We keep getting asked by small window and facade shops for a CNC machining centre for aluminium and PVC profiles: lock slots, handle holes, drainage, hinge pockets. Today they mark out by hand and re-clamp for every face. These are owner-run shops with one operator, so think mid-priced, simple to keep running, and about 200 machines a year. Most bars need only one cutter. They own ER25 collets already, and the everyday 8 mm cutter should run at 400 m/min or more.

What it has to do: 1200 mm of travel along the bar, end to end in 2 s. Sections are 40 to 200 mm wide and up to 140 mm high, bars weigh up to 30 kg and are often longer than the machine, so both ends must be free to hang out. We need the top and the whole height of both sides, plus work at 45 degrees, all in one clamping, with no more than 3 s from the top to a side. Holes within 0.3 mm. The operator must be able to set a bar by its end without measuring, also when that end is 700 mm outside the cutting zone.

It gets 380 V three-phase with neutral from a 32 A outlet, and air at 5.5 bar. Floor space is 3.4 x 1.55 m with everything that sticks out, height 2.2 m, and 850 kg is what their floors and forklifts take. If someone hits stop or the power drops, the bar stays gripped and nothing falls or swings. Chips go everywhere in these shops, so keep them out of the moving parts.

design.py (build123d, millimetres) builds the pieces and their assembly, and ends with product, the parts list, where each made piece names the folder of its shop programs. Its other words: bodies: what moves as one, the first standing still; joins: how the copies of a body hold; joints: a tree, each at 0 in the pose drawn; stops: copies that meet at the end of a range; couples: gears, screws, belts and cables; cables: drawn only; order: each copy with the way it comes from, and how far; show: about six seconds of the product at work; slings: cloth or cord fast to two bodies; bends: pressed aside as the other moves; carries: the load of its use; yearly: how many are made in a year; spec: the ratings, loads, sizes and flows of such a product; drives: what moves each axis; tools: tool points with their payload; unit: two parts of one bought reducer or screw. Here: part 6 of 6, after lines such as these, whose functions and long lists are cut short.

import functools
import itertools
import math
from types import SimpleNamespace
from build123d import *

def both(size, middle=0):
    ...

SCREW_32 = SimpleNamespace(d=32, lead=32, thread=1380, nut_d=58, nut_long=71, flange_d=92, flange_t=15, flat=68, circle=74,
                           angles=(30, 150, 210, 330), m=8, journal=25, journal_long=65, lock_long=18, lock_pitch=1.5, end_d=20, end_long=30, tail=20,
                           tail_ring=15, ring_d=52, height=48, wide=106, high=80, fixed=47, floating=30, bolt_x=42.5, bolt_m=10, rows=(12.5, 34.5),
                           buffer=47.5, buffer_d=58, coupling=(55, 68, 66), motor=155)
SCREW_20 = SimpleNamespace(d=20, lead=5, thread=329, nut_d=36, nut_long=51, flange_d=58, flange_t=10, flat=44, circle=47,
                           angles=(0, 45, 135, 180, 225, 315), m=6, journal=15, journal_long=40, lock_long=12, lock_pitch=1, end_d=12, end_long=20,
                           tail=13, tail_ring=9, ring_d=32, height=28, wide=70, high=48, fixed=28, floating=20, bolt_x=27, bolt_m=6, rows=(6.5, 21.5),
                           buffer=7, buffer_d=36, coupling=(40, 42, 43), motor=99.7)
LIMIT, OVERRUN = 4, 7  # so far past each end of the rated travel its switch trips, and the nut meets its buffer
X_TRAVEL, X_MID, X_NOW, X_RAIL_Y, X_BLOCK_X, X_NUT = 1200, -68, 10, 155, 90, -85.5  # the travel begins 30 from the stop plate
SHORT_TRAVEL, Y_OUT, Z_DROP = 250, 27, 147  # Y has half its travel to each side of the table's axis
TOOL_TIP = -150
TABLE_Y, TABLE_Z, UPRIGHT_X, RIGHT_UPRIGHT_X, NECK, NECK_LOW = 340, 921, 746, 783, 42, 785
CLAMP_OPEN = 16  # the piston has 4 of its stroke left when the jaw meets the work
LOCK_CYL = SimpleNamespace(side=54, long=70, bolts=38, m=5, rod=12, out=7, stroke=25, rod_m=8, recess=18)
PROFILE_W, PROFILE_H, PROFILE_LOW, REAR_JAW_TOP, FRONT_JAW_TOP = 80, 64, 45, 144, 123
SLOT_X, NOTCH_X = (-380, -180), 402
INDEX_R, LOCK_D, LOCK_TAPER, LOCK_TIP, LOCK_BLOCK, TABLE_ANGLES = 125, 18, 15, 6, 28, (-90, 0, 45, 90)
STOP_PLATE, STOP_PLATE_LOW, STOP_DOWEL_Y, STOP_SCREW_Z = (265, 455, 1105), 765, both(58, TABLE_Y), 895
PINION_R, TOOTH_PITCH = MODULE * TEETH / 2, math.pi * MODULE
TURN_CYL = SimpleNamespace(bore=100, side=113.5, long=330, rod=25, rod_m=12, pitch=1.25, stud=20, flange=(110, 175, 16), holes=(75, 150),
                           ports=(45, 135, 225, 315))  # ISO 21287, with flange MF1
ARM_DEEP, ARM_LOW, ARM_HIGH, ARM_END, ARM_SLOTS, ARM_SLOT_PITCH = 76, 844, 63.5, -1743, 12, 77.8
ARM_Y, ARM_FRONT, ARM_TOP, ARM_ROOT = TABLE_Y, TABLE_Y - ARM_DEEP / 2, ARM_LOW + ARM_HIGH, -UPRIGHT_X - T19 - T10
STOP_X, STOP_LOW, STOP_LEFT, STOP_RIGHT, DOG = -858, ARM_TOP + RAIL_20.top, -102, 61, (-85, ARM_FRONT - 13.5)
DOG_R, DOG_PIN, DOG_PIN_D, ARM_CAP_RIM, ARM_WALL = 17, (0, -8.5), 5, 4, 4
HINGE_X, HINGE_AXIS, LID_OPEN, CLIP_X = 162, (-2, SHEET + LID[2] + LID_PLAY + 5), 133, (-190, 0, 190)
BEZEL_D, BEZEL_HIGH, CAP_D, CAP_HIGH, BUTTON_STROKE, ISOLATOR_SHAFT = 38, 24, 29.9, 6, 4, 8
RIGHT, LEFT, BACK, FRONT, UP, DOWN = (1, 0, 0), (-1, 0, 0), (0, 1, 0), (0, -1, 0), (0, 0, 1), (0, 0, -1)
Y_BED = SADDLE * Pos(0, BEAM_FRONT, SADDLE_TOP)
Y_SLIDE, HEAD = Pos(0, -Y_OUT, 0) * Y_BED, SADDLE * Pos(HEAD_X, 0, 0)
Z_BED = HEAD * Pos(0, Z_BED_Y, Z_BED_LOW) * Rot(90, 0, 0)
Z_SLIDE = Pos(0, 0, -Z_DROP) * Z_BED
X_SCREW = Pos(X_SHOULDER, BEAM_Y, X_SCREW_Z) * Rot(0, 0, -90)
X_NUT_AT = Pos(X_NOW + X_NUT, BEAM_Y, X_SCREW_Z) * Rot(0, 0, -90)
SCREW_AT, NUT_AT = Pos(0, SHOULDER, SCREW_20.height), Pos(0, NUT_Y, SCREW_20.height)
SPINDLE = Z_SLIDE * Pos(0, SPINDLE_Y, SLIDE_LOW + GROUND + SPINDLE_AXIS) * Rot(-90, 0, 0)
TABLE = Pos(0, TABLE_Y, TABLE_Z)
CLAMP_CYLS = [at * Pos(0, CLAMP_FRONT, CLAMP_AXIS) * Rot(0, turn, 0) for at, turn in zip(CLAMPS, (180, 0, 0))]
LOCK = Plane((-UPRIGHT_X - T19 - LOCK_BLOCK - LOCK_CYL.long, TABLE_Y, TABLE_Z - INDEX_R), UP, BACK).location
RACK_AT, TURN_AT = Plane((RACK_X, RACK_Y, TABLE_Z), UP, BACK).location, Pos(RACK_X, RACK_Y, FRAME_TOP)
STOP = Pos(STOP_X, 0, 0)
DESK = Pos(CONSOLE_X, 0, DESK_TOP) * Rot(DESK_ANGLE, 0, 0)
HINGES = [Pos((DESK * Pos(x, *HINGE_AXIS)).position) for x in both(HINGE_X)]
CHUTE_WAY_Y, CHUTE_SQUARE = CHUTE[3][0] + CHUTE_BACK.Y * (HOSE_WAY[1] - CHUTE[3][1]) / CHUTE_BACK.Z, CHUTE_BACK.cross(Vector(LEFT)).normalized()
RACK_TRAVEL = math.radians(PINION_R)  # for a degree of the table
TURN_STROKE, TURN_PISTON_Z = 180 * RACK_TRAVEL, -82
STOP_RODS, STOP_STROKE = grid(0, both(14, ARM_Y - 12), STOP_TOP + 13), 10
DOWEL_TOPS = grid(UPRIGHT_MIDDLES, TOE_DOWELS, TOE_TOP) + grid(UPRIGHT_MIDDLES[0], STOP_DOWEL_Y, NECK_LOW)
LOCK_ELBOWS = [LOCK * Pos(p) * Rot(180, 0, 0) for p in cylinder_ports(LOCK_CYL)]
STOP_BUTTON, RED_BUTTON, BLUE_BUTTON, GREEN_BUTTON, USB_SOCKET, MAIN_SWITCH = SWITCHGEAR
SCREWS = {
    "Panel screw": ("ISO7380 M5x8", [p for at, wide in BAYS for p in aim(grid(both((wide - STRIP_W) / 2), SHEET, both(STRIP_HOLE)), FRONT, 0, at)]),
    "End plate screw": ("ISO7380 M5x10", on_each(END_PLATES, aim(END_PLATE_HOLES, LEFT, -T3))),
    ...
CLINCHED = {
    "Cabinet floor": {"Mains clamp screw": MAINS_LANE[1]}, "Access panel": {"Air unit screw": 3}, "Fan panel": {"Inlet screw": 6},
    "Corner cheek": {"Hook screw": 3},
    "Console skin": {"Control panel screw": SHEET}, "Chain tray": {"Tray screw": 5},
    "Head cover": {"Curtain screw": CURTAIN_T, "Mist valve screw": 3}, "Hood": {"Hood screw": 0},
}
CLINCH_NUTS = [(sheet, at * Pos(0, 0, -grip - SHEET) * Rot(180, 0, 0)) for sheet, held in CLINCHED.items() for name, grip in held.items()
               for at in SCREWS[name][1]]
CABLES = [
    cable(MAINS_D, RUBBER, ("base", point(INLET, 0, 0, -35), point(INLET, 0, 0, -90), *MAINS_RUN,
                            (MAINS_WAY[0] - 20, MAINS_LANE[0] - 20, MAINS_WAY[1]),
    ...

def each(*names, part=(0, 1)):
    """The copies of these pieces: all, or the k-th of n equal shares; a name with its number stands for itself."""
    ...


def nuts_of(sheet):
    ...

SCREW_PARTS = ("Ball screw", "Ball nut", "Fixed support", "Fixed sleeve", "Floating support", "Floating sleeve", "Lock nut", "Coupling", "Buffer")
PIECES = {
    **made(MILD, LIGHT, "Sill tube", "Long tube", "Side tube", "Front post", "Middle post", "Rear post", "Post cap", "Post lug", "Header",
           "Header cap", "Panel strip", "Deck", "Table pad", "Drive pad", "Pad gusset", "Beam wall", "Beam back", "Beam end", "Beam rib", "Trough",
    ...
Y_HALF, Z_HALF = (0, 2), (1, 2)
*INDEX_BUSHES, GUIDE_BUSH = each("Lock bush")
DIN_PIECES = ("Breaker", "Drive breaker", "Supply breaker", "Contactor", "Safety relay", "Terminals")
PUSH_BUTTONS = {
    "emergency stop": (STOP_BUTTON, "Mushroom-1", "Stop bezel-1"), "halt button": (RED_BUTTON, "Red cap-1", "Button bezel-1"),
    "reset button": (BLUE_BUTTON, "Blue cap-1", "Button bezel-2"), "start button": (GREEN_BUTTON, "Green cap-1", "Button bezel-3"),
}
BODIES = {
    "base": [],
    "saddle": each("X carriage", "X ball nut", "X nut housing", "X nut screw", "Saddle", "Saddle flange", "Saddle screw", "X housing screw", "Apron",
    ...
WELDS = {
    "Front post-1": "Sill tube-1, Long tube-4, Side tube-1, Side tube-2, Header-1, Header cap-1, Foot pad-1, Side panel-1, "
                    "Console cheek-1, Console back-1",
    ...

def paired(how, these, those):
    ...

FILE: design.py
JOINS = [
    *[[a, b, "weld"] for a, others in WELDS.items() for b in others.split(", ")],
    *paired("weld", ["Weld stud"], ["Long tube-1", "Access panel", "Fan panel", "Rear door"]),
    *[join for sheet in CLINCHED for join in paired("press", nuts_of(sheet), [sheet])],
    *[join for k in range(3) for join in paired("press", each("Jaw pin", part=(k, 3)), [f"Jaw block-{k + 1}"])],
    *paired("snap", ["Hole plug", "Door filter"], ["Post cap", "Rear door"]), *paired("press", ["Dog pin"], ["Lock dog"]),
    *paired("press", ["Dowel"], ["Left upright"] * 2 + ["Right upright"] * 2), *paired("press", ["Table dowel"], ["Table beam"]),
    *paired("press", INDEX_BUSHES, ["Index plate"]), *paired("press", [GUIDE_BUSH], ["Left upright"]),
    *paired("glue", ["Panel seal", "Door seal"], ["Access panel", "Fan panel", "Rear door"]),
    *paired("press", ["Regulator knob", "Oiler dome", "Drain knob"], ["Air unit", "Air unit", "Filter bowl"]),
    *paired("glue", ["Display"], ["Screen"]),
    *paired("glue", ["Bellows frame"], ["Left bellows", "Left bellows", "Right bellows", "Right bellows"]),
    *paired("press", ["X floating sleeve", "Floating sleeve"], ["X ball screw", "Ball screw"]),
    *paired("clamp", ["X coupling", "Coupling"] * 2, ["X ball screw", "Ball screw", "X rotor", "Y rotor", "Z rotor"]),
    *paired("glue", ["X buffer", "Buffer"], ["X floating support", "X fixed support", "Floating support-1", "Fixed support-1", "Floating support-2",
        "Fixed support-2"]),
    *paired("press", ["Stub axle", "Drive axle"], ["Index plate", "Table flange"]),
    *paired("press", ["Table bearing inner", "Table bearing outer"], ["Stub axle", "Drive axle", "Left upright", "Right upright"]),
    *paired("clamp", ["Collet"], ["Cutter"]),
    *paired("snap", DIN_PIECES, ["DIN rail"]),
    *paired("glue", ["Lid grip", "Lid bumper"], ["Screen lid"]),
    *paired("glue", ["Conduit sleeve", "Scale band"], ["Hood gland-1", "Stop arm"]),
    *paired("linked", ["Blow gun"], ["Gun hook"]), *paired("rests", ["Profile"] * 6, ["Profile rest"]),
]


def joint(name, kind, on, moves, at, axis, span=None, **more):
    return {"name": name, "type": kind, "on": on, "moves": moves, "at": list(at.position), "axis": list(axis),
            **({"range": list(span)} if span else {}), **more}


X_RANGE = both(X_TRAVEL / 2 + OVERRUN, X_MID - X_NOW)
Y_RANGE, Z_RANGE = [(out - SHORT_TRAVEL - 2 * OVERRUN, out) for out in (Y_OUT, Z_DROP)]
STOP_RANGE = (ARM_END + math.sqrt(DOG_R**2 - (ARM_FRONT - ARM_CAP_RIM - DOG[1]) ** 2) - STOP_X - DOG[0], ARM_ROOT - STOP_X - STOP_RIGHT)
JOINTS = [
    joint("X", "slide", "base", "saddle", X_NUT_AT, RIGHT, X_RANGE),
    joint("Y", "slide", "saddle", "ram", Y_SLIDE * NUT_AT, BACK, Y_RANGE),
    joint("Z", "slide", "ram", "head", Z_SLIDE * NUT_AT, UP, Z_RANGE),
    joint("spindle", "hinge", "head", "spindle", SPINDLE, DOWN),
    joint("A", "hinge", "base", "table", TABLE, RIGHT, (TABLE_ANGLES[0], TABLE_ANGLES[-1])),
    joint("X screw", "hinge", "base", "X screw", X_SCREW, RIGHT),
    joint("Y screw", "hinge", "saddle", "Y screw", Y_BED * SCREW_AT, BACK),
    joint("Z screw", "hinge", "ram", "Z screw", Z_BED * SCREW_AT, UP),
    joint("rack", "slide", "base", "rack", TURN_AT, UP, both(TURN_STROKE / 2)),
    *[joint(f"clamp {k + 1}", "slide", "table", f"jaw {k + 1}", at, BACK, (-CLAMP_OPEN, 0))
      for k, at in enumerate(CLAMP_CYLS)],  # 4 further with no work
    joint("lock", "slide", "base", "lock", LOCK, RIGHT, (0, LOCK_CYL.stroke)),
    joint("stop", "slide", "base", "stop", STOP * Pos(0, ARM_Y, ARM_TOP), RIGHT, STOP_RANGE, holds_by=["Lock dog-1", "Stop arm-1"]),
    joint("stop head", "slide", "stop", "stop head", STOP * Pos(STOP_RODS[0]), RIGHT, (-STOP_STROKE, 0)),
    joint("stop plate", "slide", "base", "stop plate", Pos(DOWEL_TOPS[-1]), UP, (0, TABLE_Z + NECK - STOP_PLATE_LOW), loose=True),
    joint("lid", "hinge", "base", "lid", HINGES[0], LEFT, (0, LID_OPEN), holds_by=["Hinge flap-1", "Hinge leaf-1"]),
    joint("isolator", "hinge", "base", "isolator", MAIN_SWITCH, FRONT, (0, 90), holds_by=["Isolator knob-1", "Isolator plate-1"]),
    *[joint(name, "slide", "base", name, at, -at.z_axis.direction, (0, BUTTON_STROKE), holds_by=pair) for name, (at, *pair) in PUSH_BUTTONS.items()],
]


def stops(name, span, *pairs):
    return [{"joint": name, "at": at, "between": list(pair)} for at, pair in zip(span, itertools.cycle(pairs))]


STOPS = [
    *stops("X", X_RANGE, ("X ball nut-1", "X buffer-1"), ("X ball nut-1", "X buffer-2")),
    *stops("Y", Y_RANGE, ("Ball nut-1", "Buffer-1"), ("Ball nut-1", "Buffer-2")),
    *stops("Z", Z_RANGE, ("Ball nut-2", "Buffer-3"), ("Ball nut-2", "Buffer-4")),
    *stops("rack", both(TURN_STROKE / 2), ("Turn piston-1", "Turn cylinder-1")),
    *[stop for k in (1, 2, 3) for stop in stops(f"clamp {k}", (-CLAMP_OPEN, 0), (f"Clamp piston-{k}", f"Clamp cylinder-{k}"),
        (f"Front jaw-{k}", "Profile-1"))],
    *stops("lock", (0, LOCK_CYL.stroke), ("Lock piston-1", "Lock cylinder-1")),
    *stops("stop", STOP_RANGE, ("Lock dog-1", "Arm cap-1"), ("Stop carriage-1", "Arm flange-1")),
    *stops("stop head", (-STOP_STROKE,), ("Stop head-1", "Stop cylinder-1")),
    *stops("lid", (0, LID_OPEN), ("Lid grip-2", "Control panel-1"), ("Hinge flap-1", "Hinge leaf-1")),
    *[stop for name, (_, *pair) in PUSH_BUTTONS.items() for stop in stops(name, (BUTTON_STROKE,), pair)],
]


def drive(name, by, rated, peak, speed, **more):
    return {"joint": name, "by": each(*by), "rated": round(rated, 2), "peak": round(peak, 2), "speed": round(speed), **more}


def screw_drive(name, s, torque, rpm, **more):
    thrust = 0.9 * 2000 * math.pi * torque / s.lead
    return drive(name, (f"{name} servo", f"{name} rotor"), thrust, 3 * thrust, rpm * s.lead / 60, **more)


def air_push(bore, rod=0):
    return 0.9 * AIR_BAR / 10 * math.pi * (bore**2 - rod**2) / 4


AIR_BAR = 5.5
TABLE_TORQUE = 0.9 * air_push(TURN_CYL.bore, TURN_CYL.rod) * PINION_R / 1000
DRIVES = [
    screw_drive("X", SCREW_32, 6, 1875), screw_drive("Y", SCREW_20, 2.4, 3000), screw_drive("Z", SCREW_20, 2.4, 3000, brake=True),
    drive("spindle", ("Spindle", "Spindle shaft"), 1.86, 2.8, 18000 * 6),
    drive("A", ("Turn cylinder", "Turn piston"), TABLE_TORQUE, TABLE_TORQUE, 60),  # each of its four angles is the end of a stage's stroke
    *[drive(f"clamp {k}", (f"Clamp cylinder-{k}", f"Clamp piston-{k}"), air_push(80), air_push(80), 50) for k in (1, 2, 3)],
    drive("lock", ("Lock cylinder", "Lock piston"), air_push(40), air_push(40), 100),
    drive("stop head", ("Stop cylinder", "Stop head"), 2 * air_push(20), 2 * air_push(20), 100),
]


# ---- Order of assembly


def put(way, travel, *names, part=(0, 1)):
    """One step; a way that is a list of moves leads from the place outward."""
    copies_put = [name for name in names if name[0] == "@"] or each(*names, part=part)
    return [{"put": copies_put, **({"path": [list(move) for move in way]} if travel is None else {"from": list(way), "travel": travel})}]


def in_turn(way, travel, *names, part=(0, 1)):
    return [step for name in each(*names, part=part) for step in put(way, travel, name)]


def screw_in(*names, part=(0, 1), then=()):
    """Steps for sets of screws, one for each direction; then: the further moves that lead out of the machine."""
    steps = []
    for name in names:
        size, places = SCREWS[name]
        ways = {}
        for copy in each(name, part=part):
            ways.setdefault(tuple(round(v, 6) for v in places[int(copy.split("-")[-1]) - 1].z_axis.direction), []).append(copy)
        long = int(size.split("x")[-1]) + 2
        for way, group in ways.items():
            steps += put([Vector(way) * long, *then], None, *group) if then else put(way, long, *group)
    return steps


def built(name, way, travel, *steps):
    """What is built aside, then put in as one."""
    return [{"group": name, "steps": [step for group in steps for step in group]}, *put(way, travel, "@" + name)]


def fitted(sheet, way, travel, *more):
    """A sheet that gets its clinch nuts, and the steps that follow, before it goes in."""
    nuts = [put(CLINCH_NUTS[int(name.split("-")[-1]) - 1][1].z_axis.direction, 10, name) for name in nuts_of(sheet)]
    return built(sheet.lower(), way, travel, put(UP, 50, sheet), *nuts, *more)


def against(way):
    return tuple(-v for v in way)


def screw_steps(name, up, along, names, nut_screws, housing, part=(0, 1)):
    screw, nut, fixed, fixed_sleeve, floating, floating_sleeve, lock, coupling, buffer = (each(n, part=part) for n in names)
    return built(name, up, 700, put(up, 100, *screw, *nut), put(along, 1000, housing, part=part), screw_in(nut_screws, part=part),
                 put(along, 200, buffer[1]), put(along, 200, *fixed, *fixed_sleeve), put(along, 100, *lock), put(along, 100, *coupling),
                 put(against(along), 100, buffer[0]), put(against(along), 100, *floating, *floating_sleeve))


def axis_steps(name, up, along, part):
    return [
        *put(up, 500, "Riser", "Axis switch", part=part), *screw_in("Riser screw", "Switch screw", part=part), *put(up, 500, "Short rail", part=part),
        *screw_in("Short rail screw", part=part), *[step for k in (0, 1) for step in put(along, 700, *each("Short carriage", part=part)[k::2])],
        *screw_steps(name + " screw", up, along, SCREW_PARTS, "Nut screw", "Nut housing", part), *screw_in("Support screw", part=part),
        *put(along, 300, "Motor bracket", part=part), *screw_in("Bracket screw", part=part), *put(along, 300, name + " servo", name + " rotor"),
        *screw_in("Servo screw", part=part),
    ]


DESK_UP, FAR = tuple(DESK.z_axis.direction), 1500
FRAME_STEPS = [
    *in_turn(UP, FAR, "Foot pad", "Sill tube", "Long tube-1", "Weld stud-1", "Side tube-1", "Side tube-3"), *fitted("Cabinet floor", UP, FAR),
    *in_turn(UP, FAR, "Front post", "Middle post", "Rear post", "Panel strip", "Side panel", "Partition", "Console back", "Left chute", "Right chute",
             "Long tube-2", "Long tube-3", "Side tube-2", "Side tube-4", "Post cap", "Deck"),
    *put(FRONT, FAR, "Long tube-4"),
    *in_turn(UP, FAR, "Header", "Header cap", "Header filler", "Post lug", "Pad gusset", "Table pad", "Drive pad"),
    *in_turn(FRONT, FAR, "Socket cheek", "Console cheek"), *fitted("Console skin", FRONT, FAR), *in_turn(FRONT, FAR, "Front panel", "Corner cover"),
    *fitted("Corner cheek", RIGHT, 100),
    # The beam is welded and relieved, and its pads are faced and ground, before short welds at its feet fix it to the frame
    *built("beam", UP, FAR, in_turn(UP, FAR, "Beam wall", "Beam end", "Beam back", "Beam rib", "Trough", "Rail tube", "Rail tube cap", "Rail pad",
                                    "Fixed pad", "Floating pad"), fitted("Chain tray", BACK, 200)),
]
ORDER = [
    *FRAME_STEPS, *put(UP, FAR, "Hole plug", "Trough grommet"), *put(BACK, 200, "Beam grommet"),
    *put(((0, 0, -150), (0, 400, 0)), None, "Deck grommet", "Motor grommet"), *put(((0, 150, 0), (-200, 0, 0), (0, 500, 0)), None, "Hose grommet"),
    *put((CHUTE_SQUARE * 150, (-200, 0, 0), (0, 0, 900)), None, "Chute grommet"),
    *put(((0, 150, 0), (100, 0, 0), (0, 0, -300)), None, "Slot grommet-1"), *put(((0, 150, 0), (200, 0, 0), (0, 500, 0)), None, "Slot grommet-2"),
    *put(((0, 0, 100), (0, 300, 0)), None, "Mains clamp"), *screw_in("Mains clamp screw", then=((0, 0, 30), (0, 300, 0))),
    *[step for k in range(6) for step in built(f"foot {k + 1}", DOWN, 100, *[put(UP, 150, name, part=(k, 6)) for name in ("Foot", "Foot nut")])],

    *built("power plate", BACK, 600, put(BACK, 50, "Power plate"),
           put(BACK, 200, "Inverter", "Mains filter", "Power supply", "Servo drive", "Earth stud-1"), screw_in("Power unit screw")),
    *built("control plate", BACK, 600, put(BACK, 50, "Control plate"), put(BACK, 200, "Controller", "DIN rail", "Board standoff"),
           screw_in("Control unit screw"), put(BACK, 200, *DIN_PIECES, "Output board"),
           screw_in("Board screw")), *screw_in("Mounting screw", then=((0, 500, 0),)),
    *fitted("Fan panel", RIGHT, 200, in_turn(LEFT, 50, "Weld stud-3", "Fan", "Panel seal-2"), put(RIGHT, 50, "Fan filter", "Filter mat-1"),
            screw_in("Fan screw"), put(RIGHT, 50, "Mains inlet", "Air inlet"), screw_in("Inlet screw"), put(LEFT, 50, "Air inlet nut")),
    *fitted("Access panel", LEFT, 200, in_turn(RIGHT, 20, "Weld stud-2", "Panel seal-1"), put(LEFT, 20, "Air grommet")),
    *[step for k in (1, 2) for step in built(f"door {k}", BACK, 200, put(UP, 50, f"Rear door-{k}"),
                                             in_turn(FRONT, 20, f"Weld stud-{k + 3}", f"Door seal-{k}"),
                                             put(BACK, 30, f"Door filter-{k}", f"Filter mat-{k + 1}"))],
    *screw_in("Panel screw"),

    *put(LEFT, 200, "Air unit", "Filter bowl", "Air bowl", "Regulator knob", "Oiler dome", "Drain knob"), *screw_in("Air unit screw"),
    *put(BACK, 200, "Pump"), *screw_in("Pump screw"),

    *put(UP, FAR, "Fitting plate"),
    *built("table", UP, FAR, put(UP, 100, "Table beam"), put(UP, 100, "Clamp guide"), screw_in("Guide screw"),
           in_turn(LEFT, 1600, "T nut-3", "T nut-2", "T nut-1"), put(LEFT, 50, "Table dowel", part=(0, 2)), put(RIGHT, 50, "Table dowel", part=(1, 2)),
           built("index plate", LEFT, 100, put(UP, 50, "Index plate"), put(LEFT, 30, *INDEX_BUSHES)), put(RIGHT, 100, "Table flange"),
           screw_in("Flange screw"), put(LEFT, 100, "Stub axle"),
           built("drive axle", RIGHT, 100, put(UP, 50, "Drive axle"), put(BACK, 50, "Axle key")),
           built("left upright", LEFT, 100, put(UP, 50, "Left upright"), put(RIGHT, 50, "Table bearing inner-1", "Table bearing outer-1"),
                 put(RIGHT, 30, GUIDE_BUSH), put(UP, 250, "Dowel-5", "Dowel-6")),
           built("right upright", RIGHT, 200, put(UP, 50, "Right upright"), put(LEFT, 50, "Table bearing inner-2", "Table bearing outer-2"),
                 put(LEFT, 50, "Rack guide"), screw_in("Rack guide screw"),
                 built("rack", LEFT, 60, put(UP, 50, "Rod coupler"), in_turn(UP, 50, "Rod nut", "Rack"))),
           put(FRONT, 100, "Pinion guard"), screw_in("Guard screw")),
    *screw_in("Upright screw"), *put(UP, 500, *each("Dowel")[:4]),
    *built("lock", LEFT, 300, put(UP, 50, "Lock cylinder", "Lock piston", "Lock sensor"), put(RIGHT, 50, "Lock pin"), put(RIGHT, 100, "Lock block"),
           put(DOWN, 30, *each("Elbow")[-len(LOCK_ELBOWS):])),
    *screw_in("Lock screw"),
    *built("turn cylinder", ((0, 0, -95), (-300, 0, 0), (0, 0, 100), (0, 130, 0), (0, 0, 1000)), None,
           put(UP, 50, "Turn cylinder", "Turn piston", "Turn sensor"), put(LEFT, 30, *each("Elbow")[:-len(LOCK_ELBOWS)])),
    *screw_in("Turn cylinder screw", then=((0, 0, -60), (-300, 0, 0), (0, 0, 160), (0, -190, 0), (0, 0, 700))),
    *built("valve plate", UP, 400, put(UP, 50, "Valve plate"), put(FRONT, 100, "Valve manifold", "Dump valve", "Cover standoff"),
           screw_in("Valve screw")),
    *screw_in("Valve plate screw"), *in_turn(FRONT, 400, "Manifold cover", "Exhaust cover"), *screw_in("Cover screw"),
    *[step for k in range(3) for step in built(
        f"clamp {k + 1}", UP, 1000, put(UP, 50, "Clamp base", part=(k, 3)), put(UP, 200, "Cylinder plate", "Profile rest", part=(k, 3)),
        screw_in("Plate foot screw", "Rest end screw", part=(k, 3)), put(FRONT, 100, "Clamp cylinder", "Clamp piston", part=(k, 3)),
        screw_in("Cylinder screw", part=(k, 3)), put(LEFT if k else RIGHT, 50, "Check elbow", "Pilot elbow", part=(k, 3)),
        put(UP, 200, "Front jaw", part=(k, 3)),
        screw_in("Front jaw screw", part=(k, 3)))],
    *screw_in("Rest screw"),
    *[step for k in range(3) for step in built(
        f"rear jaw {k + 1}", UP, 300, put(UP, 50, "Jaw block", part=(k, 3)), put(DOWN, 30, "Jaw pin", part=(k, 3)),
        put(UP, 200, "Rear jaw", part=(k, 3)), screw_in("Rear jaw screw", part=(k, 3)))],
    *screw_in("Jaw block screw"),

    *built("arm", LEFT, 600, put(UP, 50, "Stop arm"), put(RIGHT, 50, "Arm flange"), screw_in("Arm root screw", "Arm edge screw"),
           put(UP, 50, "Arm rail"), screw_in("Arm rail screw"), put(UP, 50, "Scale band")),
    *screw_in("Arm flange screw"), *put(LEFT, 1200, "Arm leg"), *screw_in("Leg screw"),
    *built("stop", LEFT, 1200, put(UP, 50, "Arm carriage"), put(UP, 50, "Stop carriage"), screw_in("Stop carriage screw"),
           put(DOWN, 50, "Rail wiper"), screw_in("Wiper screw"), built("dog", DOWN, 50, put(UP, 50, "Lock dog"), put(UP, 20, "Dog pin")),
           put(FRONT, 100, "Scale reader"), screw_in("Reader screw"),
           put(UP, 100, "Stop cylinder", "Stop head"), screw_in("Stop cylinder screw"), put(UP, 100, "Lever stud", "Lever")),
    *put(LEFT, 100, "Arm cap"), *screw_in("Arm cap screw"), *put(UP, 300, "Stop plate"), *screw_in("Stop plate screw"),

    *put(UP, 300, "X rail", "X switch", "Chain end-1"), *screw_in("X rail screw", "X switch screw", "Tray screw"),
    *[step for k in (1, 0) for step in put(LEFT, 1200, *each("X carriage")[k::2])],
    *screw_steps("X screw", UP, RIGHT, ["X " + name.lower() for name in SCREW_PARTS], "X nut screw", "X nut housing"), *screw_in("X support screw"),
    *built("X servo", ((60, 0, 0), (0, 0, 300)), None, put(UP, 50, "Motor bulkhead"), put(RIGHT, 100, "X servo", "X rotor"),
           screw_in("X servo screw")),
    *screw_in("Bulkhead screw"),
    *built("saddle", UP, 300, put(UP, 50, "Saddle"), put(LEFT, 50, "Saddle flange-1"), put(RIGHT, 50, "Saddle flange-2"),
           put(UP, 100, "Bellows frame-2", "Bellows frame-3"), screw_in("Bellows screw"), put(UP, 100, "Left bellows", "Right bellows"),
           put(UP, 100, "Bellows frame-1", "Bellows frame-4"), put(DOWN, 100, "Chain end-2"), screw_in("Chain screw")),
    *screw_in("Saddle screw", "X housing screw"),
    *put(LEFT, 50, "End plate-1"), *put(RIGHT, 50, "End plate-2"), *put(FRONT, 30, "Apron"), *put(UP, 200, "Oil block", "Earth stud-2"),
    *screw_in("End plate screw", "Apron screw", "Oil block screw"),
    *axis_steps("Y", UP, BACK, Y_HALF),
    *built("ram", UP, 300, put(UP, 50, "Y slide"), put(UP, 200, "Y rib"), put(UP, 200, "Y lid"), put(FRONT, 50, "Upright")),
    *screw_in("Slide screw", "Housing screw", part=Y_HALF),
    *axis_steps("Z", FRONT, UP, Z_HALF), *put(FRONT, 600, "Earth stud-3"),
    *built("Z slide", FRONT, 600, put(UP, 50, "Z plate"), put(LEFT, 50, "Z rib-1"), put(RIGHT, 50, "Z rib-2"), screw_in("Z rib screw")),
    *screw_in("Slide screw", "Housing screw", part=Z_HALF),
    *put(FRONT, 600, "Mist nozzle"), *screw_in("Nozzle screw"), *put(FRONT, 600, "Spindle", "Spindle shaft"), *screw_in("Spindle screw"),
    *built("tool", DOWN, 50, put(UP, 50, "Collet nut"), put(UP, 50, "Collet"), put(DOWN, 100, "Cutter")),
    *fitted("Hood", UP, 900, screw_in("Hood screw"), put(LEFT, 50, "Hood cheek-1"), put(RIGHT, 50, "Hood cheek-2"),
           in_turn(BACK, 400, "Tail cover", "Tail end"), put(BACK, 400, "Hood grommet"), put(UP, 50, "Hood gland"), put(DOWN, 200, "Hood gland nut"),
           put(UP, 50, "Conduit sleeve")), *screw_in("Tail screw"),
    *built("gland plate", BACK, 200, put(UP, 50, "Gland plate"), put(BACK, 50, "Head gland"), put(FRONT, 50, "Head gland nut")),
    *screw_in("Gland plate screw"),
    *fitted("Head cover", UP, 900, put(BACK, 250, "Cable rail"), screw_in("Cable rail screw"), put(UP, 200, "Head cap")), *screw_in("Head screw"),
    *put(LEFT, 200, "Side curtain-1", "Mist valve", "Mist knob"), *put(RIGHT, 200, "Side curtain-2"), *put(FRONT, 200, "Front curtain"),
    *screw_in("Curtain screw", "Mist valve screw"),

    *put(FRONT, 100, "Isolator plate", "Isolator knob"), *put(((0, 32, 0), (0, 0, 100), (0, -16, 0), (0, 0, 400)), None, "Isolator block"),
    *put(RIGHT, 50, "USB socket"), *put(LEFT, 50, "USB nut"),
    *built("control panel", DESK_UP, 200, put(DESK_UP, 50, "Control panel"), put(DESK_UP, 100, "Screen", "Display"), screw_in("Screen screw"),
           put(DESK_UP, 50, "Stop bezel", "Mushroom", "Button bezel", "Red cap", "Blue cap", "Green cap"),
           put(against(DESK_UP), 50, "Contact block")), *screw_in("Control panel screw"),
    *built("lid", DESK_UP, 200, put(UP, 50, "Screen lid"), put(DESK_UP, 50, "Lid grip", "Lid bumper"), put(DESK_UP, 50, "Hinge leaf", "Hinge flap"),
           screw_in("Lid screw"), put(against(DESK_UP), 50, "Lid nut")),
    *screw_in("Hinge screw"), *put(RIGHT, 100, "Gun hook"), *screw_in("Hook screw"),
    *put(((0, 0, 10), (60, 0, 0)), None, "Blow gun", "Gun nozzle", "Gun tip"), *put(RIGHT, 2400, "Profile"),
]

product = {
    "name": "CNC profile machining centre, 1200 travel",
    "yearly": 200,
    "pieces": PIECES,
    "bodies": BODIES,
    "joins": JOINS,
    "joints": JOINTS,
    "stops": STOPS,
    "couples": [
        {"follows": "X screw", "drive": "X", "ratio": -360 / SCREW_32.lead, "between": ["X ball screw-1", "X ball nut-1"], "unit": True},
        {"follows": "Y screw", "drive": "Y", "ratio": -360 / SCREW_20.lead, "between": ["Ball screw-1", "Ball nut-1"], "unit": True},
        {"follows": "Z screw", "drive": "Z", "ratio": -360 / SCREW_20.lead, "between": ["Ball screw-2", "Ball nut-2"], "unit": True},
        {"follows": "rack", "drive": "A", "ratio": RACK_TRAVEL, "between": ["Rack-1", "Drive axle-1"]},
    ],
    "drives": DRIVES,
    "tools": [{"on": "Cutter-1", "at": list((SPINDLE * Pos(0, 0, TOOL_TIP)).position), "payload_kg": 0.5}],
    "slings": [["Left bellows-1", "base", "saddle"], ["Right bellows-1", "base", "saddle"]],
    # The curtains' strips brush over whatever stands above the work: the stop plate and the clamps
    "bends": [["Side curtain-1", "Stop plate-1"], ["Side curtain-2", "Rear jaw-2"], ["Side curtain-2", "Profile rest-3"]],
    "cables": CABLES,
    "order": ORDER,
    "carries": [{"on": each("Profile rest"), "newtons": 300}],
    "show": [
        {"move": {f"clamp {k}": -CLAMP_OPEN for k in (1, 2, 3)} | {"Z": 120, "start button": BUTTON_STROKE}, "seconds": 0.5},
        {"move": {f"clamp {k}": 0 for k in (1, 2, 3)} | {"start button": 0, "lock": LOCK_CYL.stroke, "X": SLOT_X[0] - HEAD.position.X,
            "Y": TABLE_Y - SPINDLE.position.Y, "spindle": 720}, "seconds": 1},
        {"move": {"Z": -6, "spindle": 1440}, "seconds": 0.5},
        {"move": {"X": SLOT_X[1] - HEAD.position.X, "spindle": 2160}, "seconds": 0.7},
        {"move": {"Z": Z_DROP - OVERRUN, "spindle": 2520}, "seconds": 0.4},
        {"move": {"Y": 0, "lock": 0, "spindle": 2880}, "seconds": 0.4},
        {"move": {"X": NOTCH_X - HEAD.position.X, "spindle": 3240}, "seconds": 0.7},
        {"move": {"A": -90, "Y": TABLE_Y + PROFILE_LOW + 12 - SPINDLE.position.Y, "spindle": 3960}, "seconds": 1},
        {"move": {"lock": LOCK_CYL.stroke, "spindle": 4320}, "seconds": 0.3},
        {"move": {"Z": -75, "spindle": 5040}, "seconds": 0.6},
        {"move": {"Z": Z_DROP - OVERRUN, "lock": 0, "spindle": 5760}, "seconds": 0.5},
        {"move": {"A": 0, "spindle": 6480}, "seconds": 1},
    ],
    "spec": {"grams": 712000, "volts": 380, "watts": 6500},
}
